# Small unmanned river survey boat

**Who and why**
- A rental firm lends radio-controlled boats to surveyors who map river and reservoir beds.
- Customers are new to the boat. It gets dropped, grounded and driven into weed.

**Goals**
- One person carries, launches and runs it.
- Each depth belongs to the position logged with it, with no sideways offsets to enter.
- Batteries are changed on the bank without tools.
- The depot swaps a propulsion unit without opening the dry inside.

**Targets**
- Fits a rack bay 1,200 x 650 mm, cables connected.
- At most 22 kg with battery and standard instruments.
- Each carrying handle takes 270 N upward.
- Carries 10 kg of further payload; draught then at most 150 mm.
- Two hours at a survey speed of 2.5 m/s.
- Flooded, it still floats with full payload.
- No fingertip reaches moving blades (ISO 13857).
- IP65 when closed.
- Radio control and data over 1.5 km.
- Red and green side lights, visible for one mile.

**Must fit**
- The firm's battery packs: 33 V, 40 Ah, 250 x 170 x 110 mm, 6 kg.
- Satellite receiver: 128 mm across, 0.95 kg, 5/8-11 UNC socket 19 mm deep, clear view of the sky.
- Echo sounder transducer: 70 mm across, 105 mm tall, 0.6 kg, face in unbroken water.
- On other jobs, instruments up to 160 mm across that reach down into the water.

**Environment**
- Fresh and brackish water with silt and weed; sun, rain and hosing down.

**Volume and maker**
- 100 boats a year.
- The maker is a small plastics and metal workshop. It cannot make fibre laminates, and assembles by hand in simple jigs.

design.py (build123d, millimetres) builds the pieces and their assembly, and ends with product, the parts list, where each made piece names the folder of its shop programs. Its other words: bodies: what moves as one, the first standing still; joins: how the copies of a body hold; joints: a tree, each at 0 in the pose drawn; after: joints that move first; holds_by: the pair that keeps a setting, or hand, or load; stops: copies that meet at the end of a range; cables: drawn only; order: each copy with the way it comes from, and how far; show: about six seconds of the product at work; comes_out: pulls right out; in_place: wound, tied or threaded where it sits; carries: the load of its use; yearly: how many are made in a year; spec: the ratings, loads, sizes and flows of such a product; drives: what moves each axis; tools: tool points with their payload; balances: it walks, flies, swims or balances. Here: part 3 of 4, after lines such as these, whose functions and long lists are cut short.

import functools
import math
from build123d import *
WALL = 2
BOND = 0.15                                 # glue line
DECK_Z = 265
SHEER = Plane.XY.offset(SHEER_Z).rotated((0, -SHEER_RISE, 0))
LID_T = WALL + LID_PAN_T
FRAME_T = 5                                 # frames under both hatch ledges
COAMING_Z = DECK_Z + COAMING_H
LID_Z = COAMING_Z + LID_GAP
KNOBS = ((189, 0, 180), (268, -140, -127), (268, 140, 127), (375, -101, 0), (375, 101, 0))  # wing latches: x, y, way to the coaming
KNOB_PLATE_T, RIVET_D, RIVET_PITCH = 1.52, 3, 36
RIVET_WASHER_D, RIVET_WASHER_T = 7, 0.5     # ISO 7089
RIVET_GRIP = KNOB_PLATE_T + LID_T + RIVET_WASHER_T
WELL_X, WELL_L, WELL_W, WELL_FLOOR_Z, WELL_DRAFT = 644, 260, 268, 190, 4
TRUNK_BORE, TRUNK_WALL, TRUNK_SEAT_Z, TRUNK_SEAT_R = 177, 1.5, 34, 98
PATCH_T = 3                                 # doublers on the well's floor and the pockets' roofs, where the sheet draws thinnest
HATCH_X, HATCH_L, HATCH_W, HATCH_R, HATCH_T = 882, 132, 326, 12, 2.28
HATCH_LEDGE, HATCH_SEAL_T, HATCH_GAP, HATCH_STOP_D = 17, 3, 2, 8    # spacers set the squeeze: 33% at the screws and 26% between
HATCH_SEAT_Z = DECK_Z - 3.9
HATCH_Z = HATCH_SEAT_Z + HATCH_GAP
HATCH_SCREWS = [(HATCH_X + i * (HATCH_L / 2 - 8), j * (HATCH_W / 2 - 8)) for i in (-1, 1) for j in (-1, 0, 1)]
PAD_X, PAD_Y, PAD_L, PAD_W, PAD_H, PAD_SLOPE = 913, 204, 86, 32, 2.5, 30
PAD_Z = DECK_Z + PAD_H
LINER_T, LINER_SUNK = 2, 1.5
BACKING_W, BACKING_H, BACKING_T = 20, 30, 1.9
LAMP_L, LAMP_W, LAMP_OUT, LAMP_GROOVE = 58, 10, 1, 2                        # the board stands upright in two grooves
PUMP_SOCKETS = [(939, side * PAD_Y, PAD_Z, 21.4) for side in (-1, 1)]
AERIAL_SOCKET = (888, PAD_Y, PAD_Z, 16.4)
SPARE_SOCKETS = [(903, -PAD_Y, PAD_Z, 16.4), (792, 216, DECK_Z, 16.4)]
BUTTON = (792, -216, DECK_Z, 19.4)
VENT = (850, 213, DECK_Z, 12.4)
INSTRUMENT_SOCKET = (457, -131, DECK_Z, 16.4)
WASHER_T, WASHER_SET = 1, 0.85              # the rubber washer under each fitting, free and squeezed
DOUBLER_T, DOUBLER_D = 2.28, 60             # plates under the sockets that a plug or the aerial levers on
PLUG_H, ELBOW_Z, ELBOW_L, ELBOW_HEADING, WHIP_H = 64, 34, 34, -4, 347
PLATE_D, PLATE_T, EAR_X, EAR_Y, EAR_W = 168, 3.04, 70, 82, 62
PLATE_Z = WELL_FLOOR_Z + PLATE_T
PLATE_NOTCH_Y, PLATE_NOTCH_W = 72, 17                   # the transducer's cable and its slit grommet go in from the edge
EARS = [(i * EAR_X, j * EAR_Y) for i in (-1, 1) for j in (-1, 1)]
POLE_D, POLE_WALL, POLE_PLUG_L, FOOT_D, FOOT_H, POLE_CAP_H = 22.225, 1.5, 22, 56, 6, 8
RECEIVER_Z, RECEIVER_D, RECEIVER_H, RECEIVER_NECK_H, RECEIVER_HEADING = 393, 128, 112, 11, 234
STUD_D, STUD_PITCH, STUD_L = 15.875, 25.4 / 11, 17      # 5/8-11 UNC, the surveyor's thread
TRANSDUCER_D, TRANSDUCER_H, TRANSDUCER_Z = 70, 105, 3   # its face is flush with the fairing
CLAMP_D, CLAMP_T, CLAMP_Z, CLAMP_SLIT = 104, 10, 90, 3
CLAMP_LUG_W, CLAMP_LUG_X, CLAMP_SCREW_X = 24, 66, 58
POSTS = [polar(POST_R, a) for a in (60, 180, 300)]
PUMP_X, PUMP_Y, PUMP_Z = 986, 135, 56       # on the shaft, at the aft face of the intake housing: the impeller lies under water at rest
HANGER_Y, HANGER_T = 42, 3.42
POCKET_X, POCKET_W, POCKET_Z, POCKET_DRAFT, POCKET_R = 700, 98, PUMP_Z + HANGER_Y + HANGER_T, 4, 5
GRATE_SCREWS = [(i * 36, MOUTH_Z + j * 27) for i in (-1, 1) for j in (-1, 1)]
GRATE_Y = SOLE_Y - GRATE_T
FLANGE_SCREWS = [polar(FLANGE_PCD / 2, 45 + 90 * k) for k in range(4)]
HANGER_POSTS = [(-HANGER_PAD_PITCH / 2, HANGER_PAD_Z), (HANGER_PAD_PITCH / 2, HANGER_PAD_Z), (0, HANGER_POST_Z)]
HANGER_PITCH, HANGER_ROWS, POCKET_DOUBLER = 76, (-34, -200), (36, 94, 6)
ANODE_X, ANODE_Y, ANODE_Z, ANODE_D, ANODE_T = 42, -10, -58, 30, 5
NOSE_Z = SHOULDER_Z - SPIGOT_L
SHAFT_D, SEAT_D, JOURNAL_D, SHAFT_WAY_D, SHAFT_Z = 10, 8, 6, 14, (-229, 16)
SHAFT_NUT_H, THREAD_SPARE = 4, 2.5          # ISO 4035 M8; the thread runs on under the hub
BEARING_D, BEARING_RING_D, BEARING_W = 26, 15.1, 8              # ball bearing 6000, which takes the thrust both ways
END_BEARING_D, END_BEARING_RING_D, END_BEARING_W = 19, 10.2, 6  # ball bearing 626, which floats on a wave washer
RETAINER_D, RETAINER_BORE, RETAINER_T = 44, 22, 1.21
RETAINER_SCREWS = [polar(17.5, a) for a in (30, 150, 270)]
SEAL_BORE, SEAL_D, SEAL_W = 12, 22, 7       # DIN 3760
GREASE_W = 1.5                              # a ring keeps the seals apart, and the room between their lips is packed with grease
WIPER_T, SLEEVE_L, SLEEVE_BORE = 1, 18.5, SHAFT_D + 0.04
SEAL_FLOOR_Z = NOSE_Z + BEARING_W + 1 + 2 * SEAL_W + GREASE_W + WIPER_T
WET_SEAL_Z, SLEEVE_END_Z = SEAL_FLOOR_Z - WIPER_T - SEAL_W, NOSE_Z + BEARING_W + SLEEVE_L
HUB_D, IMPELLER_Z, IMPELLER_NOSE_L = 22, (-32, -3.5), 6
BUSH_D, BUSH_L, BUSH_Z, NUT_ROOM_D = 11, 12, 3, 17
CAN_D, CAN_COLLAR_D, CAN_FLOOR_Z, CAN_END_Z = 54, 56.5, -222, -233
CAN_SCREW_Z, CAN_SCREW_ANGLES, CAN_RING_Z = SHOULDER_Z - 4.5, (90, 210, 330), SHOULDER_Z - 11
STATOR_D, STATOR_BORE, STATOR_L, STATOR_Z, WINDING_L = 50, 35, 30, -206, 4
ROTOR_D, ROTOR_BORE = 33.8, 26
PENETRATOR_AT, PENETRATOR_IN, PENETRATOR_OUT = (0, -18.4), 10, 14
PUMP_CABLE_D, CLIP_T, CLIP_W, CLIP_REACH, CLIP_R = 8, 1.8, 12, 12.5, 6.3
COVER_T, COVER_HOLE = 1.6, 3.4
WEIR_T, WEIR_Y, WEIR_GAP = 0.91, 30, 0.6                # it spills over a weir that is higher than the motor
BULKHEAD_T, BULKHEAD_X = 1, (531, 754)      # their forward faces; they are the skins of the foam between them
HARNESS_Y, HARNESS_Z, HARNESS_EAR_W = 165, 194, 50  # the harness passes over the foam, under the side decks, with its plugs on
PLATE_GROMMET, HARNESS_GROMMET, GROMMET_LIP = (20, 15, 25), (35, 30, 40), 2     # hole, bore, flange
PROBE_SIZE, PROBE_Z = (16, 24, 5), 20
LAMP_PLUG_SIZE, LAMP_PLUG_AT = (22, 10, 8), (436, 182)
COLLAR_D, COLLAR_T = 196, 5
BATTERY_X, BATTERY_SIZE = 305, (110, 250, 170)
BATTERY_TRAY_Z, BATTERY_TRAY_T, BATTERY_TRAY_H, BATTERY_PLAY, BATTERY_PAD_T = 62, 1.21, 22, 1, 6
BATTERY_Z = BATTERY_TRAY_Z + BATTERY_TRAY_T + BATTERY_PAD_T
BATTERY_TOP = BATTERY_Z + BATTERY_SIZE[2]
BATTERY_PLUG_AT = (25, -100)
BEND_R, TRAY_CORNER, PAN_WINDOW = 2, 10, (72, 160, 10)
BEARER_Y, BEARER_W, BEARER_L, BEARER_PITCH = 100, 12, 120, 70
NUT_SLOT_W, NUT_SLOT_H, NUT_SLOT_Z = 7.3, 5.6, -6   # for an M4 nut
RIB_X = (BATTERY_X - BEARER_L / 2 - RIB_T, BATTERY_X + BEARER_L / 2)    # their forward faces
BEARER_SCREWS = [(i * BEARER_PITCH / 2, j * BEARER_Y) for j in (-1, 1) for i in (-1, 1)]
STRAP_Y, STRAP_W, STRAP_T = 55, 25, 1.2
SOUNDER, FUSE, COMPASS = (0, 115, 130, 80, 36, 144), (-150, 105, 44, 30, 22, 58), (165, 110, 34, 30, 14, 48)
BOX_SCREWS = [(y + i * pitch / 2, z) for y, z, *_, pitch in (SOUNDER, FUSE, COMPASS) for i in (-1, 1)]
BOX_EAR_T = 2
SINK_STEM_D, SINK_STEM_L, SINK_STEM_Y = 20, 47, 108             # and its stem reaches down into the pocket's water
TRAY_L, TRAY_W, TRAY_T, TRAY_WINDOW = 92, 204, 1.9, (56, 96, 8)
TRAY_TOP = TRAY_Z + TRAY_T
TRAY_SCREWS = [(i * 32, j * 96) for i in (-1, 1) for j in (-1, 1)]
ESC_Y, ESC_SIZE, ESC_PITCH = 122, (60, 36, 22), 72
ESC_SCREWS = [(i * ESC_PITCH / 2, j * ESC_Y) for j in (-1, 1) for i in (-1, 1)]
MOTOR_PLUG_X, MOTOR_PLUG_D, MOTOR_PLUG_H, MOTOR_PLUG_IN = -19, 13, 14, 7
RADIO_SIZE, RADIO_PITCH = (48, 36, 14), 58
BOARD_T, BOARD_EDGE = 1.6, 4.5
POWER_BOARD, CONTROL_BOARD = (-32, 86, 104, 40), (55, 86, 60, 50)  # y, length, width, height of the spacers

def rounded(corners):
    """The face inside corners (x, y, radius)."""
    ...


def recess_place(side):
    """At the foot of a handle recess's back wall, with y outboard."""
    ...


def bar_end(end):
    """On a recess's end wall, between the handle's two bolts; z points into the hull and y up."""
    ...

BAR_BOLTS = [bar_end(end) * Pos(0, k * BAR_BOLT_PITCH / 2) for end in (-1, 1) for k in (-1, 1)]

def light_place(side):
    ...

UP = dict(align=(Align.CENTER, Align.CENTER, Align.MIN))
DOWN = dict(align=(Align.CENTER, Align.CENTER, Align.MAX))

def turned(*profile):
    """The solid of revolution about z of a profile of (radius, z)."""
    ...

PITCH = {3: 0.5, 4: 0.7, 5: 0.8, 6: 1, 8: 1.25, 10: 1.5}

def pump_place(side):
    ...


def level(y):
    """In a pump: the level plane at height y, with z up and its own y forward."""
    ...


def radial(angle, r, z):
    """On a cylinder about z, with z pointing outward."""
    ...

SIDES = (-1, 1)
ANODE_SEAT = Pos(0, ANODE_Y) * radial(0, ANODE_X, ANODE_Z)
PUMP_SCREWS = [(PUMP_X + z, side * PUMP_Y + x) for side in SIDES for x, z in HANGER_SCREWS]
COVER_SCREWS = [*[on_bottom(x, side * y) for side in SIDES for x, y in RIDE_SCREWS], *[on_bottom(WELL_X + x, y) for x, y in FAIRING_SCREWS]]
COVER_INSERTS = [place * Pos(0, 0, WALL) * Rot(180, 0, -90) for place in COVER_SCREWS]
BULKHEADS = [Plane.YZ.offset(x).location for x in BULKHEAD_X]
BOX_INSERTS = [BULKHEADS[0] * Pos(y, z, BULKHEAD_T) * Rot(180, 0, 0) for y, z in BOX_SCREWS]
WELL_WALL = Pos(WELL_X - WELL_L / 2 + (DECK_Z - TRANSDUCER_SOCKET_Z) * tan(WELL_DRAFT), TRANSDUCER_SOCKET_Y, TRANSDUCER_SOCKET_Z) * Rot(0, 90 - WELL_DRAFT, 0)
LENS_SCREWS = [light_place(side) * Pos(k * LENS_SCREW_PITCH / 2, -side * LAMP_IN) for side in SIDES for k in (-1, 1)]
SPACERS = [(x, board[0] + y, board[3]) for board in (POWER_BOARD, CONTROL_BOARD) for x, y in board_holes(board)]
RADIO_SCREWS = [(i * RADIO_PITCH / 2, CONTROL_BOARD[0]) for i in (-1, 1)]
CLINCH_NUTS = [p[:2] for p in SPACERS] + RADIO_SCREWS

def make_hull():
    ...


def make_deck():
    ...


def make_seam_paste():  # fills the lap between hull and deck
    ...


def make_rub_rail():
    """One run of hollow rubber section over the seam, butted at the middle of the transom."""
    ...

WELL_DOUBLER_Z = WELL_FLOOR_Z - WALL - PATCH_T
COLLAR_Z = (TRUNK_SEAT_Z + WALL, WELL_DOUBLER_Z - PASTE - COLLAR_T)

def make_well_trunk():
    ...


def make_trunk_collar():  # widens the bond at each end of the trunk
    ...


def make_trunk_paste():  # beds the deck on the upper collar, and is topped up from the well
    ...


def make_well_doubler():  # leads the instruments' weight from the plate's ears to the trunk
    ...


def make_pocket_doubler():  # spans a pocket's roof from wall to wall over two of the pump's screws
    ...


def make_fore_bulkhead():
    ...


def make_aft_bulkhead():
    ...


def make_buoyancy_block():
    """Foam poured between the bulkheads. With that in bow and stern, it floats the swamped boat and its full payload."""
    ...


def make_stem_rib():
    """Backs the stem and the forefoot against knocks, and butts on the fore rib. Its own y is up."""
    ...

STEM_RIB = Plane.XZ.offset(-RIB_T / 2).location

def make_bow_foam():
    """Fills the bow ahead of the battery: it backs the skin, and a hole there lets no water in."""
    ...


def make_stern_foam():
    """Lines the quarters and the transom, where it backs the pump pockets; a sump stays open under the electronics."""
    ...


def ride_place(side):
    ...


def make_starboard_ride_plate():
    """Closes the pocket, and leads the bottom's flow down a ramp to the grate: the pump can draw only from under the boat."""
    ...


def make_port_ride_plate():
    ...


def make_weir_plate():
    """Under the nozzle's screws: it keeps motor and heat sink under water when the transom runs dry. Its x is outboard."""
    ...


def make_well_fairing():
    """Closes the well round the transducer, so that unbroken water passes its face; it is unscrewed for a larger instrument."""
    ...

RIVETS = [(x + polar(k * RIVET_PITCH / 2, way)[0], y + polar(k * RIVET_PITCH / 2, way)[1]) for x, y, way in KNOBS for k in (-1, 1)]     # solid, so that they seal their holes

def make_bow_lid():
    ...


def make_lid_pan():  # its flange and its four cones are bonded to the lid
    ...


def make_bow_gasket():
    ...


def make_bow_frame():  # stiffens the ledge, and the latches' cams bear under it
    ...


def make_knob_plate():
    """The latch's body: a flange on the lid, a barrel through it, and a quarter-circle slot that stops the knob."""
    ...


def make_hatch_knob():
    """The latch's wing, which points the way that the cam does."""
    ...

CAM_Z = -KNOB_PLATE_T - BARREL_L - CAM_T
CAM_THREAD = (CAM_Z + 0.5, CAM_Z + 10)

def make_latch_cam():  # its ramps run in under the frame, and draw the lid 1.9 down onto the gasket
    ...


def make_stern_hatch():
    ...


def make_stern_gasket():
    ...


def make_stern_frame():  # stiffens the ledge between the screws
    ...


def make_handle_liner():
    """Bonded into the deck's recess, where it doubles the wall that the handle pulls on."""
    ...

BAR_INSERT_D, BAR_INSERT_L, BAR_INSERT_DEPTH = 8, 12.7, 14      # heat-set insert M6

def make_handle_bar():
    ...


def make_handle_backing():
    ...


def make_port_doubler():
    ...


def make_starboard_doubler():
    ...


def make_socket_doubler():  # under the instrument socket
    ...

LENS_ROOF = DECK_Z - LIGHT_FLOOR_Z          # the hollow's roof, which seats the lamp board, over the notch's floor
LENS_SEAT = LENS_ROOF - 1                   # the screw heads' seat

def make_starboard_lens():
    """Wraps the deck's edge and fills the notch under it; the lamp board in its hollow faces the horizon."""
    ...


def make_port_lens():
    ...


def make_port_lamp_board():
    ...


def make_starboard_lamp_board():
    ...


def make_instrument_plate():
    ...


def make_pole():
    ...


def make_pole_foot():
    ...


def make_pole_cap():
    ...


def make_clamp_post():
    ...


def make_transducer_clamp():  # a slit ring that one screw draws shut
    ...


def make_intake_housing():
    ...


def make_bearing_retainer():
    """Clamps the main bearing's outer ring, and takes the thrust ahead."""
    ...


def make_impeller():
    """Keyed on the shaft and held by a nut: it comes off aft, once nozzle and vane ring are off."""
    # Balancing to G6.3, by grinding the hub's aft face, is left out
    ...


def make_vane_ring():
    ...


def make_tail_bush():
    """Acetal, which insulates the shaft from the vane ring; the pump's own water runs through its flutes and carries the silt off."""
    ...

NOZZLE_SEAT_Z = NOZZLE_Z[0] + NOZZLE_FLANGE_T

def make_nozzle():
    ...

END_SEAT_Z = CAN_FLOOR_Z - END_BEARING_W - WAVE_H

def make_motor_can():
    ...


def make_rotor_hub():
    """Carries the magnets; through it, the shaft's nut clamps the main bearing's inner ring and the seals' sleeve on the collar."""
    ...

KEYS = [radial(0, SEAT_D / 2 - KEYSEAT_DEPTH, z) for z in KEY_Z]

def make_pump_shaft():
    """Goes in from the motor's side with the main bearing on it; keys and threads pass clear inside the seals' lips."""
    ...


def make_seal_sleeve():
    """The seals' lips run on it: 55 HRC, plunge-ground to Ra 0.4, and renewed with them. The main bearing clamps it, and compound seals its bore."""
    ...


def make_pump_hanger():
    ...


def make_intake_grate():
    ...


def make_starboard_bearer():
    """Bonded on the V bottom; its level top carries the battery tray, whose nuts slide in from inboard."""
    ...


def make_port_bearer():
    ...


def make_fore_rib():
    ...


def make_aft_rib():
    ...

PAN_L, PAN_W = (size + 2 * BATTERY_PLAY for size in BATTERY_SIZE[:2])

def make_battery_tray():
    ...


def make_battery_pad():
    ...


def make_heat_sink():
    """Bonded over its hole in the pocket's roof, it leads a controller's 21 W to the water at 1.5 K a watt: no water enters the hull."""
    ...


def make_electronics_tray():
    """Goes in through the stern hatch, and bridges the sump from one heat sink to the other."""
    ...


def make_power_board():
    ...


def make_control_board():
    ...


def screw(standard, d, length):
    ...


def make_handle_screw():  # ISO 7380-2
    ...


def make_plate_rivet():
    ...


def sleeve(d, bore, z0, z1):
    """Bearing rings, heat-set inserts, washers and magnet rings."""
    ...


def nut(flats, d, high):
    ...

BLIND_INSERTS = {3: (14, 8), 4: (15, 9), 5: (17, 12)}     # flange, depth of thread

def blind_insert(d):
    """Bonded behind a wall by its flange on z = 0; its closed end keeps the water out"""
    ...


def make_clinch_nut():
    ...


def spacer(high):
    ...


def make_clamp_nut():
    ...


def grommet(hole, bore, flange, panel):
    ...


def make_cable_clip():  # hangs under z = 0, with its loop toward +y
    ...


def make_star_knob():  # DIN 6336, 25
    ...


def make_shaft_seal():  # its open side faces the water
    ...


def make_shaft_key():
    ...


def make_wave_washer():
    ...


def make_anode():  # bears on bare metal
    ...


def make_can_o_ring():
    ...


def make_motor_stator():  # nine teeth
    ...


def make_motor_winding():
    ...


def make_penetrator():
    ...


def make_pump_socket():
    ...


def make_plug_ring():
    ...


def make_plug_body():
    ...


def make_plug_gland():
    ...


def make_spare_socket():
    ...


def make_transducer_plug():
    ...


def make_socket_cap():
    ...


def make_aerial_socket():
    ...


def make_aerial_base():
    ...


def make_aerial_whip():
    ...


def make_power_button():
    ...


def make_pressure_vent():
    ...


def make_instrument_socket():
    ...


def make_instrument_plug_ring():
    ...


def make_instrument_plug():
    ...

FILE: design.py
# ======== Instruments and electrical units

def make_gnss_receiver():
    """Its front panel faces +x between two guard ribs, with the battery door beside it."""
    r, top = RECEIVER_D / 2, RECEIVER_H
    with BuildPart() as receiver:
        add(turned((0, 0), (13, 0), (13, RECEIVER_NECK_H), (r - 17, RECEIVER_NECK_H), (r - 12, RECEIVER_NECK_H + 4), (r - 6, 42), (r - 3, 66),
                   (r - 1, 68), (r - 1, 70), (r - 2, 70), (r - 2, 72), (r, 72), (r, 89), (r - 2, 93), (r - 10, 97),       # seam and brim
                   (r - 17, top - 7), (r - 22, top - 4), (r - 40, top - 1), (10, top), (0, top)))
        with PolarLocations(r - 13, 36, 5), Locations(Pos(0, 0, top - 9.5) * Rot(0, -45, 0)):     # flutes round the crown
            Cylinder(2.2, 13, mode=Mode.SUBTRACT)
        for angle, width, high, z, reach in ((0, 58, 46, 36, r - 3), (-36, 13, 46, 36, r - 5), (36, 13, 46, 36, r - 5), (100, 40, 24, 52, r - 4)):
            with BuildSketch(Plane.YZ.rotated((0, 0, angle))):
                with Locations((0, z)):
                    RectangleRounded(width, high, 6)
            extrude(amount=reach)
        with BuildSketch(Plane.YZ.offset(r - 3)):
            with Locations((0, 35)):
                RectangleRounded(44, 36, 4)
            with Locations((0, 24)), GridLocations(13, 0, 3, 1):
                Circle(3.5, mode=Mode.SUBTRACT)
        extrude(amount=-2, mode=Mode.SUBTRACT)
        Cylinder(STUD_D / 2, STUD_L + 2, **UP, mode=Mode.SUBTRACT)
    return receiver.part


def make_receiver_panel():
    with BuildPart() as panel:
        with BuildSketch(Plane.YZ.offset(RECEIVER_D / 2 - 5)):
            with Locations((0, 35)):
                RectangleRounded(44, 36, 4)
            with Locations((0, 24)), GridLocations(13, 0, 3, 1):
                Circle(3.5, mode=Mode.SUBTRACT)
        extrude(amount=1)
    return panel.part


def make_transducer():
    r, top = TRANSDUCER_D / 2, TRANSDUCER_H
    with BuildPart() as transducer:
        add(turned((0, 0), (r - 1.5, 0), (r, 1.5), (r, top - 3), (r - 3, top), (9, top), (9, top + 12), (5, top + 24), (0, top + 24)))
    return transducer.part


def make_battery():
    with BuildPart() as battery:
        Box(*BATTERY_SIZE, **UP)
        fillet(battery.edges(), 5)
        with Locations((*BATTERY_PLUG_AT, BATTERY_SIZE[2])):
            Box(11, 22, 10, **DOWN, mode=Mode.SUBTRACT)
        with Locations((0, 0, BATTERY_SIZE[2])):    # finger well with a grip across it
            Box(60, 70, 22, **DOWN, mode=Mode.SUBTRACT)
            Box(16, 70, 6, **DOWN)
    return battery.part


def make_battery_plug():
    with BuildPart() as plug:
        with Locations((6, 0, 0)):
            Box(30, 24, 14, **UP)
        chamfer(plug.edges().group_by(Axis.Z)[-1], 2)
        Box(11.04, 22.04, 10, **DOWN)       # a friction fit in the pack's socket
    return plug.part


def make_battery_strap():
    pan, side, top = PAN_L / 2 + BATTERY_TRAY_T, BATTERY_SIZE[0] / 2, BATTERY_TOP - BATTERY_TRAY_Z
    half = [(pan, 0, BEND_R + BATTERY_TRAY_T), (pan, BATTERY_TRAY_H + 2, 20), (side, top, 5)]
    inside = rounded(half + [(-x, z, r) for x, z, r in half[::-1]])
    with BuildPart() as strap:
        with BuildSketch(Plane.XZ):
            add(inside)
            offset(amount=STRAP_T)
            add(inside, mode=Mode.SUBTRACT)
        extrude(amount=STRAP_W / 2, both=True)
        with Locations((0, 0, top + STRAP_T / 2)):  # cam buckle
            Box(34, STRAP_W + 6, 9, **UP)
    return strap.part


def eared_box(length, width, high, pitch, hole):
    """A boxed unit with a screw ear at each end"""
    with BuildPart() as unit:
        Box(length, width, high, **UP)
        fillet(unit.edges().filter_by(Axis.Z), 3)
        with BuildSketch():
            RectangleRounded(pitch + 10, 14, 3)
        extrude(amount=BOX_EAR_T)
        with GridLocations(pitch, 0, 2, 1):
            Hole(hole / 2)
    return unit.part


def make_echo_sounder():
    return eared_box(*SOUNDER[2:], 4.5)


def make_fuse_holder():
    return eared_box(*FUSE[2:], 4.5)


def make_compass():
    return eared_box(*COMPASS[2:], 4.5)


def make_speed_controller():
    """Its aluminium base lies on the heat sink in thermal paste; the motor's lead plugs in from above"""
    with BuildPart() as controller:
        add(eared_box(*ESC_SIZE, ESC_PITCH, 3.4))
        with Locations((MOTOR_PLUG_X, 0, ESC_SIZE[2])):
            Hole(MOTOR_PLUG_D / 2, MOTOR_PLUG_IN)
    return controller.part


def make_motor_plug():  # passes the deck socket's hole and nut, so that its lead is soldered on the bench
    with BuildPart() as plug:
        Cylinder(MOTOR_PLUG_D / 2 + 1.5, MOTOR_PLUG_H, **UP)
        chamfer(plug.edges().sort_by(Axis.Z)[-1], 2)
        Cylinder(MOTOR_PLUG_D / 2 + 0.02, MOTOR_PLUG_IN, **DOWN)
    return plug.part


def small_box(length, width, high):
    """A potted unit on an adhesive foot"""
    with BuildPart() as box:
        Box(length, width, high, **UP)
        chamfer(box.edges().group_by(Axis.Z)[-1], 1)
    return box.part


def make_leak_probe():
    return small_box(*PROBE_SIZE)


def make_lamp_plug():
    return small_box(*LAMP_PLUG_SIZE)


def make_radio_modem():
    return eared_box(*RADIO_SIZE, RADIO_PITCH, 3.4)


# ======== Places

FLIP = Rot(180, 0, 0)
PUMPS = [pump_place(side) for side in SIDES]
RECESSES = [recess_place(side) for side in SIDES]
WELL, BAY, TRAY = Pos(WELL_X, 0, 0), Pos(BATTERY_X, 0, 0), Pos(HATCH_X, 0, TRAY_TOP)
RECEIVER = WELL * Pos(0, 0, RECEIVER_Z) * Rot(0, 0, RECEIVER_HEADING)
CLAMP_BOLT = WELL * Pos(CLAMP_SCREW_X, 0, CLAMP_Z + CLAMP_T / 2) * Rot(90, 0, 0)
KNOB_Z, PANEL_NUT_H = LID_Z + LID_T + KNOB_PLATE_T, 3
DOUBLED = [*PUMP_SOCKETS, SPARE_SOCKETS[0], AERIAL_SOCKET, INSTRUMENT_SOCKET]
HANDLE_BOLTS = [recess * bolt for recess in RECESSES for bolt in BAR_BOLTS]


def seat_of(fitting):
    return Pos(*fitting[:3])


def on_deck(fitting, up=0):
    return seat_of(fitting) * Pos(0, 0, WASHER_SET + up)

def under_deck(fitting):
    return seat_of(fitting) * Pos(0, 0, -WALL - DOUBLER_T * (fitting in DOUBLED) - PANEL_NUT_H)


def in_pumps(*places):
    return [pump * place for pump in PUMPS for place in places or [Pos(0, 0, 0)]]


def copies(piece, places):
    return [place * piece for place in places]


SMALL_SOCKETS = [*SPARE_SOCKETS, AERIAL_SOCKET, INSTRUMENT_SOCKET]
CLIPS = [Pos(x, y, POCKET_Z - HANGER_T) * Rot(0, 0, 180 * (y > 0)) for x, y in PUMP_SCREWS if abs(y) > PUMP_Y]
ELBOW = on_deck(INSTRUMENT_SOCKET) * Rot(0, 0, ELBOW_HEADING)
MAIN_BEARINGS, END_BEARINGS = in_pumps(Pos(0, 0, NOSE_Z)), in_pumps(Pos(0, 0, CAN_FLOOR_Z - END_BEARING_W))
LATCHES = [Pos(x, y, KNOB_Z) * Rot(0, 0, way) for x, y, way in KNOBS]
WEIRS = [pump * Pos(0, 0, NOZZLE_SEAT_Z + WEIR_T * (side < 0)) * Rot(0, 90 - 90 * side, 0) for pump, side in zip(PUMPS, SIDES)]
SINKS = [Pos(HATCH_X, side * SINK_STEM_Y, POCKET_Z + WALL) * Rot(0, 0, 90 - 90 * side) for side in SIDES]
LAMPS = [light_place(side) * Pos(0, side * LAMP_OUT, LENS_ROOF - LAMP_W / 2) * Rot(-90 * side, 0, 0) for side in SIDES]
PROBES = [BULKHEADS[0] * Pos(0, PROBE_Z) * Rot(0, 180, 0), BULKHEADS[1] * Pos(0, PROBE_Z, BULKHEAD_T)]
LAMP_PLUGS = [Pos(LAMP_PLUG_AT[0], side * LAMP_PLUG_AT[1], DECK_Z - WALL) * FLIP for side in SIDES]

if __name__ == "__main__":
    assembly = Compound(children=[
        Location() * make_hull(),  # Hull-1
        Location() * make_deck(),  # Deck-1
        SHEER.location * make_rub_rail(),  # Rub rail-1
        SHEER.location * make_seam_paste(),  # Seam paste-1
        WELL * Pos(0, 0, TRUNK_SEAT_Z) * make_well_trunk(),  # Well trunk-1
        *copies(make_trunk_collar(), [WELL * Pos(0, 0, z) for z in COLLAR_Z]),  # Trunk collar
        WELL * Pos(0, 0, COLLAR_Z[1] + COLLAR_T) * make_trunk_paste(),  # Trunk paste-1
        WELL * Pos(0, 0, WELL_DOUBLER_Z) * make_well_doubler(),  # Well doubler-1
        *copies(make_pocket_doubler(), [Pos(PUMP_X + z, s * PUMP_Y, POCKET_Z + WALL) for s in SIDES for z in HANGER_ROWS]),  # Pocket doubler
        BULKHEADS[0] * make_fore_bulkhead(),  # Fore bulkhead-1
        BULKHEADS[1] * make_aft_bulkhead(),  # Aft bulkhead-1
        *copies(grommet(*HARNESS_GROMMET, BULKHEAD_T), [b * Pos(s * HARNESS_Y, HARNESS_Z, BULKHEAD_T) for b in BULKHEADS for s in SIDES]),  # Harness grommet
        Location() * make_buoyancy_block(),  # Buoyancy block-1
        STEM_RIB * make_stem_rib(),  # Stem rib-1
        Location() * make_bow_foam(),  # Bow foam-1
        Location() * make_stern_foam(),  # Stern foam-1
        *copies(make_leak_probe(), PROBES),  # Leak probe
        Pos(0, 0, COAMING_Z - WALL - FRAME_T) * make_bow_frame(),  # Bow frame-1
        Pos(0, 0, HATCH_SEAT_Z - WALL - FRAME_T) * make_stern_frame(),  # Stern frame-1
        Pos(PAD_X, -PAD_Y, PAD_Z - WALL - DOUBLER_T) * make_port_doubler(),  # Port doubler-1
        Pos(PAD_X, PAD_Y, PAD_Z - WALL - DOUBLER_T) * make_starboard_doubler(),  # Starboard doubler-1
        seat_of(INSTRUMENT_SOCKET) * Pos(0, 0, -WALL - DOUBLER_T) * make_socket_doubler(),  # Socket doubler-1
        *copies(blind_insert(5), [Pos(x, y, POCKET_Z + WALL + PATCH_T) * FLIP for x, y in PUMP_SCREWS]),  # Pump insert
        *copies(blind_insert(5), [WELL * Pos(x, y, WELL_DOUBLER_Z) for x, y in EARS]),  # Well insert
        *copies(blind_insert(4), [Pos(x, y, HATCH_SEAT_Z - WALL - FRAME_T) for x, y in HATCH_SCREWS]),  # Hatch insert
        *copies(blind_insert(4), BOX_INSERTS),  # Bulkhead insert
        *copies(blind_insert(3), [p * Pos(0, 0, -WALL) for p in LENS_SCREWS]),  # Lens insert
        *copies(blind_insert(3), COVER_INSERTS),  # Cover insert
        ride_place(-1) * make_port_ride_plate(),  # Port ride plate-1
        ride_place(1) * make_starboard_ride_plate(),  # Starboard ride plate-1
        WELL * make_well_fairing(),  # Well fairing-1
        *copies(screw("ISO7380", 3, 10), [p * Pos(0, 0, -COVER_T) * FLIP for p in COVER_SCREWS]),  # Cover screw

        Pos(0, 0, COAMING_Z) * make_bow_gasket(),  # Bow gasket-1
        Pos(0, 0, LID_Z) * make_bow_lid(),  # Bow lid-1
        Pos(0, 0, LID_Z) * make_lid_pan(),  # Lid pan-1
        *copies(make_knob_plate(), [latch * Pos(0, 0, -KNOB_PLATE_T) for latch in LATCHES]),  # Knob plate
        *copies(make_plate_rivet(), [Pos(x, y, KNOB_Z) for x, y in RIVETS]),  # Plate rivet
        *copies(sleeve(RIVET_WASHER_D, RIVET_D + 0.2, 0, RIVET_WASHER_T), [Pos(x, y, LID_Z - RIVET_WASHER_T) for x, y in RIVETS]),  # Rivet washer
        *copies(make_hatch_knob(), LATCHES),  # Hatch knob
        *copies(make_latch_cam(), [latch * Pos(0, 0, CAM_Z) for latch in LATCHES]),  # Latch cam
        *copies(screw("ISO7380", 4, 8), [latch * Pos(0, 0, CAM_Z) * FLIP for latch in LATCHES]),  # Cam screw
        Pos(0, 0, HATCH_SEAT_Z) * make_stern_gasket(),  # Stern gasket-1
        *copies(sleeve(HATCH_STOP_D, 4.3, 0, HATCH_GAP), [Pos(x, y, HATCH_SEAT_Z) for x, y in HATCH_SCREWS]),  # Hatch spacer
        Pos(0, 0, HATCH_Z) * make_stern_hatch(),  # Stern hatch-1
        *copies(screw("ISO7380", 4, 16), [Pos(x, y, HATCH_Z + HATCH_T) for x, y in HATCH_SCREWS]),  # Hatch screw

        *copies(make_handle_liner(), RECESSES),  # Handle liner
        *copies(make_handle_bar(), RECESSES),  # Handle bar
        *copies(sleeve(BAR_INSERT_D, 6, -BAR_INSERT_L, 0), [b * Pos(0, 0, -BOND - LINER_T) for b in HANDLE_BOLTS]),  # Handle insert
        *copies(make_handle_backing(), [r * bar_end(e) * Pos(0, 0, WALL) for r in RECESSES for e in SIDES]),  # Handle backing
        *copies(sleeve(11, 8.25, 0, 1), [b * Pos(0, 0, WALL + BACKING_T) for b in HANDLE_BOLTS]),  # Bonded seal ring
        *copies(sleeve(8.25, 6.7, -0.15, 1.15), [b * Pos(0, 0, WALL + BACKING_T) for b in HANDLE_BOLTS]),  # Bonded seal lip
        *copies(make_handle_screw(), [b * Pos(0, 0, WALL + BACKING_T + 1) for b in HANDLE_BOLTS]),  # Handle screw
        light_place(-1) * make_port_lens(),  # Port lens-1
        light_place(1) * make_starboard_lens(),  # Starboard lens-1
        LAMPS[0] * make_port_lamp_board(),  # Port lamp board-1
        LAMPS[1] * make_starboard_lamp_board(),  # Starboard lamp board-1
        *copies(screw("ISO4762", 3, 20), [p * Pos(0, 0, LENS_SEAT) for p in LENS_SCREWS]),  # Lens screw
        *copies(make_lamp_plug(), LAMP_PLUGS),  # Lamp plug

        *copies(sleeve(28, 21, 0, WASHER_T), map(seat_of, PUMP_SOCKETS)),  # Pump socket seal
        *copies(sleeve(20, 16, 0, WASHER_T), map(seat_of, SMALL_SOCKETS)),  # Socket seal
        seat_of(BUTTON) * sleeve(22, 19, 0, WASHER_T),  # Button seal-1
        seat_of(VENT) * sleeve(17, 12, 0, WASHER_T),  # Vent seal-1
        *copies(make_pump_socket(), map(on_deck, PUMP_SOCKETS)),  # Pump socket
        *copies(nut(25, 21, PANEL_NUT_H), map(under_deck, PUMP_SOCKETS)),  # Pump socket nut
        *copies(make_plug_body(), map(on_deck, PUMP_SOCKETS)),  # Pump plug
        *copies(make_plug_ring(), map(on_deck, PUMP_SOCKETS)),  # Plug ring
        *copies(make_plug_gland(), map(on_deck, PUMP_SOCKETS)),  # Plug gland
        *copies(make_spare_socket(), map(on_deck, SPARE_SOCKETS)),  # Spare socket
        *copies(make_socket_cap(), map(on_deck, SPARE_SOCKETS)),  # Socket cap
        on_deck(AERIAL_SOCKET) * make_aerial_socket(),  # Aerial socket-1
        on_deck(AERIAL_SOCKET) * make_aerial_base(),  # Aerial base-1
        on_deck(AERIAL_SOCKET) * make_aerial_whip(),  # Aerial whip-1
        ELBOW * make_instrument_socket(),  # Instrument socket-1
        ELBOW * make_instrument_plug(),  # Instrument plug-1
        ELBOW * make_instrument_plug_ring(),  # Instrument plug ring-1
        *copies(nut(19, 16, PANEL_NUT_H), map(under_deck, SMALL_SOCKETS)),  # Socket nut
        on_deck(BUTTON) * make_power_button(),  # Power button-1
        under_deck(BUTTON) * nut(22, 19, PANEL_NUT_H),  # Button nut-1
        on_deck(VENT) * make_pressure_vent(),  # Pressure vent-1
        under_deck(VENT) * nut(15, 12, PANEL_NUT_H),  # Vent nut-1
        WELL_WALL * sleeve(20, 16, 0, WASHER_T),  # Transducer socket seal-1
        WELL_WALL * Pos(0, 0, WASHER_SET) * make_spare_socket(),  # Transducer socket-1
        WELL_WALL * Pos(0, 0, -WALL - PANEL_NUT_H) * nut(19, 16, PANEL_NUT_H),  # Transducer socket nut-1
        WELL_WALL * Pos(0, 0, WASHER_SET) * make_transducer_plug(),  # Transducer plug-1

        WELL * Pos(0, 0, WELL_FLOOR_Z) * make_instrument_plate(),  # Instrument plate-1
        WELL * Pos(0, PLATE_NOTCH_Y, PLATE_Z) * grommet(*PLATE_GROMMET, round(PLATE_T)),  # Plate grommet-1
        *copies(make_star_knob(), [WELL * Pos(x, y, PLATE_Z) for x, y in EARS]),  # Star knob
        WELL * Pos(0, 0, PLATE_Z) * make_pole_foot(),  # Pole foot-1
        WELL * Pos(0, 0, PLATE_Z + FOOT_H) * make_pole(),  # Pole-1
        WELL * Pos(0, 0, RECEIVER_Z) * make_pole_cap(),  # Pole cap-1
        WELL * Pos(0, 0, WELL_FLOOR_Z) * FLIP * screw("ISO4762", 8, 16),  # Pole screw-1
        RECEIVER * make_gnss_receiver(),  # GNSS receiver-1
        RECEIVER * make_receiver_panel(),  # Receiver panel-1
        *copies(make_clamp_post(), [WELL * Pos(x, y, CLAMP_Z + CLAMP_T) for x, y in POSTS]),  # Clamp post
        *copies(screw("ISO7380", 5, 12), [WELL * Pos(x, y, PLATE_Z) for x, y in POSTS]),  # Post screw
        WELL * Pos(0, 0, CLAMP_Z) * make_transducer_clamp(),  # Transducer clamp-1
        *copies(screw("ISO7380", 5, 20), [WELL * Pos(x, y, CLAMP_Z) * FLIP for x, y in POSTS]),  # Ring screw
        CLAMP_BOLT * Pos(0, 0, CLAMP_LUG_W / 2) * screw("ISO4762", 4, 30),  # Clamp screw-1
        CLAMP_BOLT * FLIP * Pos(0, 0, CLAMP_LUG_W / 2) * make_clamp_nut(),  # Clamp nut-1
        WELL * Pos(0, 0, TRANSDUCER_Z) * make_transducer(),  # Transducer-1

        *copies(make_intake_housing(), PUMPS),  # Intake housing
        *copies(sleeve(SEAL_D - 0.1, SEAL_BORE + 0.1, -WIPER_T, 0), in_pumps(Pos(0, 0, SEAL_FLOOR_Z))),  # Silt wiper
        *copies(make_shaft_seal(), in_pumps(Pos(0, 0, WET_SEAL_Z), Pos(0, 0, WET_SEAL_Z - SEAL_W - GREASE_W))),  # Shaft seal
        *copies(sleeve(SEAL_D - 0.1, 16, -GREASE_W, 0), in_pumps(Pos(0, 0, WET_SEAL_Z))),  # Grease ring
        *copies(sleeve(BEARING_D, BEARING_RING_D, 0, BEARING_W), MAIN_BEARINGS),  # Main bearing outer ring
        *copies(sleeve(BEARING_RING_D, SHAFT_D, 0, BEARING_W), MAIN_BEARINGS),  # Main bearing inner ring
        *copies(make_bearing_retainer(), in_pumps(Pos(0, 0, NOSE_Z - RETAINER_T))),  # Bearing retainer
        *copies(screw("ISO7380", 3, 8), in_pumps(*[Pos(x, y, NOSE_Z - RETAINER_T) * FLIP for x, y in RETAINER_SCREWS])),  # Retainer screw
        *copies(make_wave_washer(), in_pumps(Pos(0, 0, END_SEAT_Z))),  # Wave washer
        *copies(sleeve(END_BEARING_D, END_BEARING_RING_D, 0, END_BEARING_W), END_BEARINGS),  # End bearing outer ring
        *copies(sleeve(END_BEARING_RING_D, JOURNAL_D, 0, END_BEARING_W), END_BEARINGS),  # End bearing inner ring
        *copies(make_pump_shaft(), PUMPS),  # Pump shaft
        *copies(make_seal_sleeve(), in_pumps(Pos(0, 0, NOSE_Z + BEARING_W))),  # Seal sleeve
        *copies(make_impeller(), PUMPS),  # Impeller
        *copies(make_shaft_key(), in_pumps(*KEYS)),  # Shaft key
        *copies(make_rotor_hub(), PUMPS),  # Rotor hub
        *copies(nut(13, SEAT_D, SHAFT_NUT_H), in_pumps(Pos(0, 0, STATOR_Z) * FLIP, Pos(0, 0, IMPELLER_Z[1]))),  # Shaft nut
        *copies(sleeve(ROTOR_D, ROTOR_BORE, 0, STATOR_L), in_pumps(Pos(0, 0, STATOR_Z))),  # Motor rotor
        *copies(make_motor_stator(), in_pumps(Pos(0, 0, STATOR_Z))),  # Motor stator
        *copies(make_motor_winding(), in_pumps(Pos(0, 0, STATOR_Z))),  # Motor winding
        *copies(make_motor_can(), PUMPS),  # Motor can
        *copies(make_can_o_ring(), in_pumps(Pos(0, 0, CAN_RING_Z))),  # Can O ring
        *copies(screw("ISO7380", 3, 8), in_pumps(*[radial(a, CAN_COLLAR_D / 2, CAN_SCREW_Z) for a in CAN_SCREW_ANGLES])),  # Can screw
        *copies(make_penetrator(), in_pumps(Pos(*PENETRATOR_AT, CAN_END_Z))),  # Penetrator
        *copies(make_vane_ring(), PUMPS),  # Vane ring
        *copies(make_tail_bush(), in_pumps(Pos(0, 0, BUSH_Z))),  # Tail bush
        *copies(make_nozzle(), PUMPS),  # Nozzle
        *copies(make_weir_plate(), WEIRS),  # Weir plate
        *copies(screw("ISO4762", 4, 40), in_pumps(*[Pos(x, y, NOZZLE_SEAT_Z + WEIR_T) for x, y in FLANGE_SCREWS])),  # Nozzle screw
        *copies(make_pump_hanger(), in_pumps(level(HANGER_Y))),  # Pump hanger
        *copies(screw("ISO10642", 4, 10), in_pumps(*[level(HANGER_Y + HANGER_T) * Pos(x, -z) for x, z in HANGER_POSTS])),  # Hanger screw
        *copies(make_cable_clip(), CLIPS),  # Cable clip
        *copies(screw("ISO7380", 5, 16), [Pos(x, y, POCKET_Z - HANGER_T - CLIP_T * (abs(y) > PUMP_Y)) * FLIP for x, y in PUMP_SCREWS]),  # Pump screw
        *copies(make_intake_grate(), in_pumps(level(GRATE_Y))),  # Intake grate
        *copies(screw("ISO7380", 3, 10), in_pumps(*[level(GRATE_Y - COVER_T) * Pos(x, -z) * FLIP for x, z in GRATE_SCREWS])),  # Grate screw
        *copies(make_anode(), in_pumps(ANODE_SEAT)),  # Anode
        *copies(screw("ISO10642", 4, 12), in_pumps(ANODE_SEAT * Pos(0, 0, ANODE_T))),  # Anode screw

        BAY * Pos(0, -BEARER_Y, BATTERY_TRAY_Z) * make_port_bearer(),  # Port bearer-1
        BAY * Pos(0, BEARER_Y, BATTERY_TRAY_Z) * make_starboard_bearer(),  # Starboard bearer-1
        Plane.YZ.offset(RIB_X[0]).location * make_fore_rib(),  # Fore rib-1
        Plane.YZ.offset(RIB_X[1]).location * make_aft_rib(),  # Aft rib-1
        *copies(nut(7, 4, 3.2), [BAY * Pos(x, y, BATTERY_TRAY_Z + NUT_SLOT_Z) * Rot(180, 0, 90) for x, y in BEARER_SCREWS]),  # Bearer nut
        BAY * Pos(0, 0, BATTERY_TRAY_Z) * make_battery_tray(),  # Battery tray-1
        *copies(screw("ISO7380", 4, 12), [BAY * Pos(x, y, BATTERY_TRAY_Z + BATTERY_TRAY_T) for x, y in BEARER_SCREWS]),  # Bearer screw
        BAY * Pos(0, 0, BATTERY_Z - BATTERY_PAD_T) * make_battery_pad(),  # Battery pad-1
        BAY * Pos(0, 0, BATTERY_Z) * make_battery(),  # Battery-1
        *copies(make_battery_strap(), [BAY * Pos(0, s * STRAP_Y, BATTERY_TRAY_Z) for s in SIDES]),  # Battery strap
        BAY * Pos(*BATTERY_PLUG_AT, BATTERY_TOP) * make_battery_plug(),  # Battery plug-1
        BULKHEADS[0] * Pos(*SOUNDER[:2]) * FLIP * make_echo_sounder(),  # Echo sounder-1
        BULKHEADS[0] * Pos(*FUSE[:2]) * FLIP * make_fuse_holder(),  # Fuse holder-1
        BULKHEADS[0] * Pos(*COMPASS[:2]) * FLIP * make_compass(),  # Compass-1
        *copies(screw("ISO7380", 4, 10), [BULKHEADS[0] * Pos(y, z, -BOX_EAR_T) * FLIP for y, z in BOX_SCREWS]),  # Bulkhead screw

        *copies(make_heat_sink(), SINKS),  # Heat sink
        TRAY * Pos(0, 0, -TRAY_T) * make_electronics_tray(),  # Electronics tray-1
        *copies(screw("ISO4762", 3, 6), [TRAY * Pos(x, y) for x, y in TRAY_SCREWS]),  # Tray screw
        *copies(make_clinch_nut(), [TRAY * Pos(x, y, -TRAY_T) * FLIP for x, y in CLINCH_NUTS]),  # Clinch nut
        *copies(make_speed_controller(), [TRAY * Pos(0, s * ESC_Y, -TRAY_T) for s in SIDES]),  # Speed controller
        *copies(make_motor_plug(), [TRAY * Pos(MOTOR_PLUG_X, s * ESC_Y, ESC_SIZE[2] - TRAY_T) for s in SIDES]),  # Motor plug
        TRAY * Pos(0, CONTROL_BOARD[0]) * make_radio_modem(),  # Radio modem-1
        *copies(screw("ISO4762", 3, 6), [TRAY * Pos(x, y, BOX_EAR_T - low) for low, holes in ((TRAY_T, ESC_SCREWS), (0, RADIO_SCREWS)) for x, y in holes]),  # Unit screw
        *[TRAY * Pos(x, y) * spacer(high) for x, y, high in SPACERS[:4]],  # Short spacer
        *[TRAY * Pos(x, y) * spacer(high) for x, y, high in SPACERS[4:]],  # Long spacer
        TRAY * Pos(0, POWER_BOARD[0], POWER_BOARD[3]) * make_power_board(),  # Power board-1
        TRAY * Pos(0, CONTROL_BOARD[0], CONTROL_BOARD[3]) * make_control_board(),  # Control board-1
        *copies(screw("ISO4762", 3, 6), [TRAY * Pos(x, y, high + BOARD_T) for x, y, high in SPACERS]),  # Board screw
    ])


# ======== Product

ORANGE, WHITE, BLUE, CHARCOAL = "#f0941e plastic", "#e6e7e8 plastic", "#4f82d8 plastic", "#2e2f30 plastic"
STAINLESS, BLACK_ALLOY, GREY_ALLOY = "stainless steel", "black anodised", "aluminium"
SHEET, BAR, CAST, A4 = "aluminium 5052-H32", "aluminium 6061-T6", "aluminium A356", "stainless steel 316"
MADE = {"Hull": ("ASA", CHARCOAL), "Deck": ("ASA", ORANGE), "Rub rail": ("rubber EPDM", "black rubber"),
        "Well trunk": ("ABS", "black plastic"), "Trunk collar": ("ABS", "black plastic"),
        "Fore bulkhead": ("ABS", "grey plastic"), "Aft bulkhead": ("ABS", "grey plastic"), "Stem rib": ("ABS", "grey plastic"),
        "Bow gasket": ("foam", "black rubber"), "Bow lid": ("ASA", WHITE), "Well doubler": ("ABS", "grey plastic"), "Pocket doubler": ("ABS", "grey plastic"),
        "Stern gasket": ("foam", "black rubber"), "Stern hatch": (SHEET, "#c9cacc paint"),
        "Handle liner": ("ASA", WHITE), "Handle bar": ("HDPE", "black plastic"), "Handle backing": (SHEET, GREY_ALLOY),
        "Port lens": ("PC", "#a8202a plastic"), "Starboard lens": ("PC", "#1f9a4a plastic"),
        "Port lamp board": ("FR4", "green"), "Starboard lamp board": ("FR4", "green"), "Power board": ("FR4", "green"), "Control board": ("FR4", "green"),
        "Instrument plate": (BAR, BLACK_ALLOY), "Pole foot": (BAR, BLACK_ALLOY), "Pole": (BAR, BLACK_ALLOY), "Pole cap": (BAR, GREY_ALLOY),
        "Clamp post": (BAR, BLACK_ALLOY), "Transducer clamp": ("acetal (POM)", "black plastic"),
        "Intake housing": (CAST, GREY_ALLOY), "Pump shaft": (A4, STAINLESS), "Impeller": (A4, STAINLESS), "Rotor hub": (BAR, GREY_ALLOY),
        "Motor can": (BAR, GREY_ALLOY), "Vane ring": (CAST, GREY_ALLOY), "Tail bush": ("acetal (POM)", "white plastic"), "Nozzle": (BAR, GREY_ALLOY),
        "Pump hanger": (BAR, GREY_ALLOY), "Intake grate": (BAR, GREY_ALLOY), "Bearing retainer": (A4, STAINLESS),
        "Port bearer": ("ASA", "grey plastic"), "Starboard bearer": ("ASA", "grey plastic"),
        "Battery tray": (SHEET, GREY_ALLOY), "Battery pad": ("foam", "black rubber"), "Electronics tray": (SHEET, GREY_ALLOY),
        "Bow frame": ("ABS", "grey plastic"), "Stern frame": ("ABS", "grey plastic"), "Fore rib": ("ABS", "grey plastic"), "Aft rib": ("ABS", "grey plastic"),
        "Port doubler": (SHEET, GREY_ALLOY), "Starboard doubler": (SHEET, GREY_ALLOY), "Socket doubler": (SHEET, GREY_ALLOY),
        "Port ride plate": ("ASA", WHITE), "Starboard ride plate": ("ASA", WHITE), "Weir plate": (SHEET, GREY_ALLOY), "Well fairing": ("ASA", CHARCOAL),
        "Seal sleeve": ("stainless steel 420", STAINLESS), "Heat sink": (BAR, BLACK_ALLOY), "Lid pan": ("ASA", WHITE)}


def thread(male, d, pitch, z0, z1):
    return {"male": male, "d": d, "pitch": pitch, "from": [0, 0, z0], "to": [0, 0, z1]}


def made(name, **more):
    return {"folder": name.lower().replace(" ", "_"), "material": MADE[name][0], "finish": MADE[name][1], **more}


def unit(name, material, finish, grams, *threads):
    return {"bought": name, "material": material, "finish": finish, "grams": grams, **({"threads": list(threads)} if threads else {})}


def stainless(name):
    return {"bought": name, "material": A4, "finish": STAINLESS}


def bonded_insert(d):
    flange, depth = BLIND_INSERTS[d]
    return unit(f"blind bonding insert M{d}, flange {flange}", A4, STAINLESS, d - 1, thread(False, d, PITCH[d], 0, -depth))


def panel_nut(d, pitch):
    return unit(f"panel nut M{d}x{pitch}", "brass", "nickel", d / 6, thread(False, d, pitch, 0, PANEL_NUT_H))


MOTOR = "frameless brushless motor 50 x 30, 300 rpm/V, 33 V 700 W"
PUMP_PLUG = "cable plug SP21, 3 pins, 30 A, IP68, keyed"
AERIAL = "whip aerial with spring and loading coil, 350 mm"
ELBOW_PLUG = "angled cable plug M12 A, 8 pins, IP67, keyed"
GNSS = "RTK GNSS survey receiver, 12 V 4 W, TTL serial port and time pulse, IP67, 5/8-11 socket"
BONDED_SEAL = "bonded seal M6, 6.7 x 11 x 1, nitrile, 400 bar"
LATCH = "quarter-turn wing latch, two-hole flange, barrel 20, with O-ring and flange gasket, IP66"
FOAM = "two-part rigid polyurethane flotation foam, poured, closed-cell, 32 kg/m3"
BOUGHT = {
    **{name: unit(f"{FOAM}, {litres} litres", "rigid cellular polyurethane", "#e8dcae plastic", round(32 * litres))
       for name, litres in (("Buoyancy block", 10), ("Bow foam", 3.7), ("Stern foam", 4.8))},
    "Seam paste": unit("methacrylate bonding paste, 75 ml", "resin", "grey plastic", 72), "Trunk paste": unit("methacrylate bonding paste, 10 ml", "resin", "grey plastic", 10),
    "Knob plate": unit(LATCH, "zinc", "chrome", 25), "Hatch knob": unit(LATCH, "zinc", "chrome", 21, thread(False, 4, PITCH[4], *CAM_THREAD)),
    "Latch cam": unit("ramped cam for a quarter-turn latch, reach 21", "PA6-GF30", "black plastic", 1.6), "Cam screw": stainless("ISO7380 M4x8"),

    "Leak probe": unit("water leak probe, two electrodes, self-adhesive", "ABS", "black plastic", 2),
    "Lamp plug": unit("wire-to-wire plug and socket, 2 poles, 2 mm pitch, 2 A, keyed, in a self-adhesive holder", "PA6", "white plastic", 1.5),
    "Motor plug": unit("motor plug MT60, 3 poles, 60 A, keyed", "PA6", "yellow plastic", 5),
    "Anode": unit("disc anode 30 x 5, aluminium-zinc-indium", "aluminium", GREY_ALLOY, 9), "Anode screw": stainless("ISO10642 M4x12"),
    "Plate grommet": {**unit("rubber grommet for a 20 mm hole, 20 x 15, 3 mm panel", "rubber", "black rubber", 2.17), "flexible": True},
    "Harness grommet": {**unit("rubber grommet for a 35 mm hole, 35 x 30, 1 mm panel", "rubber", "black rubber", 2.7), "flexible": True},
    "Cable clip": unit("P-clip cable clamp 8 mm, band 12 wide, rubber-lined stainless, M5", A4, STAINLESS, 5.8),
    "Bonded seal ring": unit(BONDED_SEAL, "zinc steel", "zinc steel", 0.32), "Bonded seal lip": unit(BONDED_SEAL, "rubber NBR", "black rubber", 0.02),
    "Handle screw": unit("flanged button head screw M6 x 16, hexagon socket", A4, STAINLESS, 5, thread(True, 6, 1, 0, -16)),
    "Hatch spacer": unit("round spacer M4 x 2, bore 4.3, outside 8, nylon", "PA6", "white plastic", 0.1),
    **{name: unit(f"flat sealing washer {size} x 1", "rubber EPDM", "black rubber", 0.2)
       for name, size in (("Pump socket seal", "21 x 28"), ("Socket seal", "16 x 20"), ("Button seal", "19 x 22"), ("Vent seal", "12 x 17"),
                          ("Transducer socket seal", "16 x 20"))},
    "Pump insert": bonded_insert(5), "Well insert": bonded_insert(5),
    "Hatch insert": bonded_insert(4), "Bulkhead insert": bonded_insert(4), "Lens insert": bonded_insert(3), "Cover insert": bonded_insert(3),
    "Handle insert": unit("knurled heat-set insert M6 x 12.7, for an 8 mm hole", "brass", "brass", 2.6, thread(False, 6, PITCH[6], 0, -BAR_INSERT_L)),
    "Bearer nut": stainless("ISO4032 M4"), "Clinch nut": {"bought": "CLINCH M3"},
    "Plate rivet": stainless(f"RIVET {RIVET_D}x{RIVET_GRIP:g}"), "Rivet washer": stainless("ISO7089 M3"),
    "Hatch screw": stainless("ISO7380 M4x16"), "Cover screw": stainless("ISO7380 M3x10"),
    "Lens screw": stainless("ISO4762 M3x20"), "Pole screw": stainless("ISO4762 M8x16"), "Post screw": stainless("ISO7380 M5x12"),
    "Ring screw": stainless("ISO7380 M5x20"), "Clamp screw": stainless("ISO4762 M4x30"), "Clamp nut": stainless("ISO10511 M4"),
    "Can screw": stainless("ISO7380 M3x8"), "Nozzle screw": stainless("ISO4762 M4x40"), "Hanger screw": stainless("ISO10642 M4x10"),
    "Pump screw": stainless("ISO7380 M5x16"), "Grate screw": stainless("ISO7380 M3x10"), "Bearer screw": stainless("ISO7380 M4x12"),
    "Bulkhead screw": stainless("ISO7380 M4x10"), "Tray screw": stainless("ISO4762 M3x6"), "Unit screw": stainless("ISO4762 M3x6"), "Board screw": stainless("ISO4762 M3x6"),
    "Pump socket": unit("panel socket SP21, 3 pins, 30 A, IP68, keyed", "PA6", "black plastic", 16, thread(True, 21, 1, 0, -14), thread(True, 24, 1.5, 4, 15)),
    "Pump plug": unit(PUMP_PLUG, "PA6", "black plastic", 20), "Plug gland": unit(PUMP_PLUG, "PA6", BLUE, 4),
    "Plug ring": unit(PUMP_PLUG, "PA6", BLUE, 5, thread(False, 24, 1.5, 4.5, 15)),
    "Spare socket": unit("panel socket 16 mm, 4 pins, 5 A, IP68", "PA6", "black plastic", 9, thread(True, 16, 1.5, 0, -16), thread(True, 18, 1, 3, 10)),
    "Socket cap": unit("screw cap for a 16 mm panel socket", "PA6", BLUE, 3, thread(False, 18, 1, 3, 10)),
    "Transducer socket": unit("panel socket 16 mm, 3 pins, for transducer bursts, IP68, keyed", "PA6", "black plastic", 9, thread(True, 16, 1.5, 0, -16), thread(True, 18, 1, 3, 10)),
    "Transducer plug": unit("cable plug for a 16 mm socket, 3 pins, IP68, keyed", "PA6", "black plastic", 10, thread(False, 18, 1, 3, 10)), "Transducer socket nut": panel_nut(16, 1.5),
    "Aerial socket": unit("coaxial bulkhead socket, 16 mm, sealed", "brass", "nickel", 40, thread(True, 16, 1.5, 0, -16), thread(True, 16, 1, 6, 18)),
    "Aerial base": unit(AERIAL, "PA6", "black plastic", 45, thread(False, 16, 1, 6, 19)), "Aerial whip": unit(AERIAL, A4, STAINLESS, 60),
    "Instrument socket": unit("panel socket M12 A, 8 pins, IP67", "brass", "nickel", 20, thread(True, 16, 1.5, 0, -16), thread(True, 12, 1, 7, 17)),
    "Instrument plug": unit(ELBOW_PLUG, "PA6", "black plastic", 12), "Instrument plug ring": unit(ELBOW_PLUG, "brass", "nickel", 8, thread(False, 12, 1, 7, 17)),
    "Pump socket nut": panel_nut(21, 1), "Socket nut": panel_nut(16, 1.5), "Button nut": panel_nut(19, 1), "Vent nut": panel_nut(12, 1.5),
    "Power button": unit("panel push button switch 19 mm, latching, flush, 5 A, IP65", "stainless steel 304", STAINLESS, 25, thread(True, 19, 1, 0, -16)),
    "Pressure vent": unit("membrane vent plug M12x1.5, IP68", "PA6", "black plastic", 3, thread(True, 12, 1.5, 0, -10)),
    "Star knob": unit("star knob 25, M5x16 stainless stud, DIN 6336", "PA6-GF30", "black plastic", 8.6, thread(True, 5, 0.8, 0, -16)),
    "GNSS receiver": unit(GNSS, "PC", "#a4a6a9 plastic", 940, thread(False, STUD_D, STUD_PITCH, 0, STUD_L + 2)),
    "Receiver panel": unit(GNSS, "PC", "#5b5b5e plastic", 10),
    "Transducer": unit("echo sounder transducer 200 kHz, 8 degrees, 70 x 105, potted", "PVC", "black plastic", 600),
    "Shaft seal": unit("rotary shaft seal 12 x 22 x 7, type A, FKM, stainless spring", "rubber FKM", "black rubber", 5),
    "Grease ring": unit("support ring 16 x 22 x 1.5, DIN 988", A4, STAINLESS, 2), "Silt wiper": unit("flat washer 12.1 x 22 x 1, PTFE", "PTFE", "white plastic", 0.6),
    # Both bearings are stainless, with C3 clearance, sealed and greased for life.
    "Main bearing outer ring": {"bought": "BEARING 6000"}, "Main bearing inner ring": {"bought": "BEARING 6000"},
    "End bearing outer ring": {"bought": "BEARING 626"}, "End bearing inner ring": {"bought": "BEARING 626"},
    "Wave washer": {**unit("wave spring washer for bearing 626, 18.6 x 15.3 x 0.25, 25 N", "stainless spring steel 301", STAINLESS, 0.17), "flexible": True},
    "Shaft key": unit("parallel key DIN6885 A 2 x 2 x 10, stainless", A4, STAINLESS, 0.3), "Shaft nut": stainless("ISO4035 M8"), "Retainer screw": stainless("ISO7380 M3x8"),
    "Motor stator": unit(MOTOR, "laminated silicon steel", "steel", 150), "Motor winding": unit(MOTOR, "copper, potted", "copper", 70),
    "Motor rotor": unit(MOTOR, "steel ring with neodymium magnets", "nickel", 85),
    "Can O ring": {"bought": "ORING 50x1.5", "material": "rubber EPDM"},
    "Penetrator": unit("potted cable penetrator M10 with face seal, for 8 mm cable", BAR, BLACK_ALLOY, 8, thread(True, 10, 1.5, 0, 10)),
    "Battery": unit("waterproof lithium-ion battery pack 8S, 33 V 40 Ah, with protection board (BMS) and thermistor", "ABS", "#30465e plastic", 6000),
    "Battery strap": unit("webbing strap 25 mm with cam buckle", "fabric", "black fabric", 25),
    "Battery plug": unit("angled battery plug XT90, 2 poles, 90 A, keyed", "PA6", "yellow plastic", 15),
    "Echo sounder": unit("echo sounder electronics 200 kHz, 12 V 5 W, NMEA 0183 on a TTL serial port", BAR, GREY_ALLOY, 320),
    "Fuse holder": unit("covered fuse holder with MIDI fuse 58 V 60 A", "PA6", "black plastic", 35),
    "Compass": unit("attitude, gyro and compass sensor module, 5 V 0.2 W", "ABS", "black plastic", 20),
    "Speed controller": unit("brushless speed controller, potted, on an aluminium base plate, sensorless, 8S 33 V 60 A, adjustable current limit, serial telemetry", BAR, BLACK_ALLOY, 85),
    "Radio modem": unit("radio modem for control and data, 12 V 3 W, 2 km", BAR, GREY_ALLOY, 40),
    **{name: unit(f"hexagon standoff M3 x {high}, male and female, aluminium", BAR, GREY_ALLOY, high / 14, thread(True, 3, 0.5, 0, -6), thread(False, 3, 0.5, high, high - 6))
       for name, high in (("Short spacer", POWER_BOARD[3]), ("Long spacer", CONTROL_BOARD[3]))}}


def each(piece, count, batch=0):
    """The names of count copies; batch 1 gives the next count of them."""
    return [f"{piece}-{batch * count + k + 1}" for k in range(count)]


def joined(names, to, how):
    return [[name, to, how] for name in names]


def put(names, way=None, travel=40):
    step = {"put": [names] if isinstance(names, str) else names}
    return {**step, "from": list(way), "travel": travel} if way else step


def group(name, *steps):
    return {"group": name, "steps": list(steps)}


def outward(place, way=(0, 0, 1)):
    return list((place * Pos(*way)).position - place.position)


ABOVE, BELOW, AHEAD, ASTERN, PORT, STARBOARD = (0, 0, 1), (0, 0, -1), (-1, 0, 0), (1, 0, 0), (0, -1, 0), (0, 1, 0)
HANDS = ("port", "starboard")


def bearing(which, n):
    return [f"{which} bearing outer ring-{n}", f"{which} bearing inner ring-{n}"]


def pump_joins(k):
    n = k + 1
    return [*joined([*each("Shaft seal", 2, k), f"Main bearing outer ring-{n}"], f"Intake housing-{n}", "press"),
            *joined([f"Main bearing inner ring-{n}", f"End bearing inner ring-{n}", *each("Shaft key", 2, k)], f"Pump shaft-{n}", "press"),
            [f"Tail bush-{n}", f"Vane ring-{n}", "press"], [f"Seal sleeve-{n}", f"Pump shaft-{n}", "glue"],
            [f"Motor stator-{n}", f"Motor can-{n}", "glue"], [f"Motor rotor-{n}", f"Rotor hub-{n}", "glue"]]


def pump_steps(k):
    n, hand = k + 1, HANDS[k]
    (wet_seal, dry_seal), (rotor_nut, impeller_nut) = (each(piece, 2, k) for piece in ("Shaft seal", "Shaft nut"))
    return [group(f"{hand} shaft", put(f"Pump shaft-{n}"), put(f"Seal sleeve-{n}", AHEAD, 100), put(bearing("Main", n), AHEAD, 80), put(each("Shaft key", 2, k), STARBOARD)),
            group(f"{hand} magnets", put(f"Rotor hub-{n}"), put(f"Motor rotor-{n}", AHEAD, 60)),
            # The cable is led through the empty penetrator and joined to the winding outside the can; it is drawn back as the stator goes in, and potted last.
            group(f"{hand} can", put(f"Motor can-{n}"), put(f"Penetrator-{n}", AHEAD), put([f"Motor stator-{n}", f"Motor winding-{n}"], ASTERN, 70),
                  put(f"Wave washer-{n}", ASTERN, 90), put(f"Can O ring-{n}", ASTERN)),
            group(f"{hand} vanes", put(f"Vane ring-{n}"), put(f"Tail bush-{n}", AHEAD)),
            group(f"{hand} pump", put(f"Intake housing-{n}"), put(f"Silt wiper-{n}", AHEAD), put(wet_seal, AHEAD), put(f"Grease ring-{n}", AHEAD), put(dry_seal, AHEAD),
                  put(f"@{hand} shaft", AHEAD, 200),
                  put(f"Bearing retainer-{n}", AHEAD, 70), put(each("Retainer screw", 3, k), AHEAD, 70), put(f"@{hand} magnets", AHEAD, 70), put(rotor_nut, AHEAD),
                  put(bearing("End", n), AHEAD), put(f"@{hand} can", AHEAD, 90),
                  *[put(name, outward(PUMPS[k] * radial(a, 0, 0))) for name, a in zip(each("Can screw", 3, k), CAN_SCREW_ANGLES)],
                  put(f"Impeller-{n}", ASTERN, 60), put(impeller_nut, ASTERN),
                  put(f"@{hand} vanes", ASTERN), put(f"Nozzle-{n}", ASTERN), put(f"Weir plate-{n}", ASTERN), put(each("Nozzle screw", 4, k), ASTERN, 80),
                  put(f"Anode-{n}", STARBOARD), put(f"Anode screw-{n}", STARBOARD),
                  put(f"Pump hanger-{n}", ABOVE), put(each("Hanger screw", 3, k), ABOVE), put(each("Cable clip", 2, k), (0, SIDES[k], 0))),
            put(f"@{hand} pump", BELOW, 130), put(each("Pump screw", 4, k), BELOW, 130),
            put(f"Intake grate-{n}", BELOW), put(f"{hand.title()} ride plate-1", BELOW, 60), put(each("Grate screw", 4, k), BELOW),
            put([f"Pump plug-{n}", f"Plug ring-{n}", f"Plug gland-{n}"], ABOVE)]


def handle_group(k):
    return group(f"{HANDS[k]} handle", put(f"Handle bar-{k + 1}"),
                 *[put(name, outward(RECESSES[k] * bolt), 20) for name, bolt in zip(each("Handle insert", 4, k), BAR_BOLTS)])


def handle_steps(k):
    outboard = outward(RECESSES[k], STARBOARD)
    return [put(f"Handle liner-{k + 1}", outboard, 70), put(f"@{HANDS[k]} handle", outboard, 70),
            *[put(name, outward(RECESSES[k] * bar_end(end)), 10) for name, end in zip(each("Handle backing", 2, k), SIDES)],
            *[put(names, outward(RECESSES[k] * bolt), 25) for n, bolt in enumerate(BAR_BOLTS, 4 * k + 1)
              for names in ([f"Bonded seal ring-{n}", f"Bonded seal lip-{n}"], f"Handle screw-{n}")]]


def cable(d, colour, *points):
    """Points are (x, y, z, direction)."""
    return {"d": d, "finish": f"{colour} rubber", "through": [["hull", list(p[:3]), list(p[3])] for p in points]}
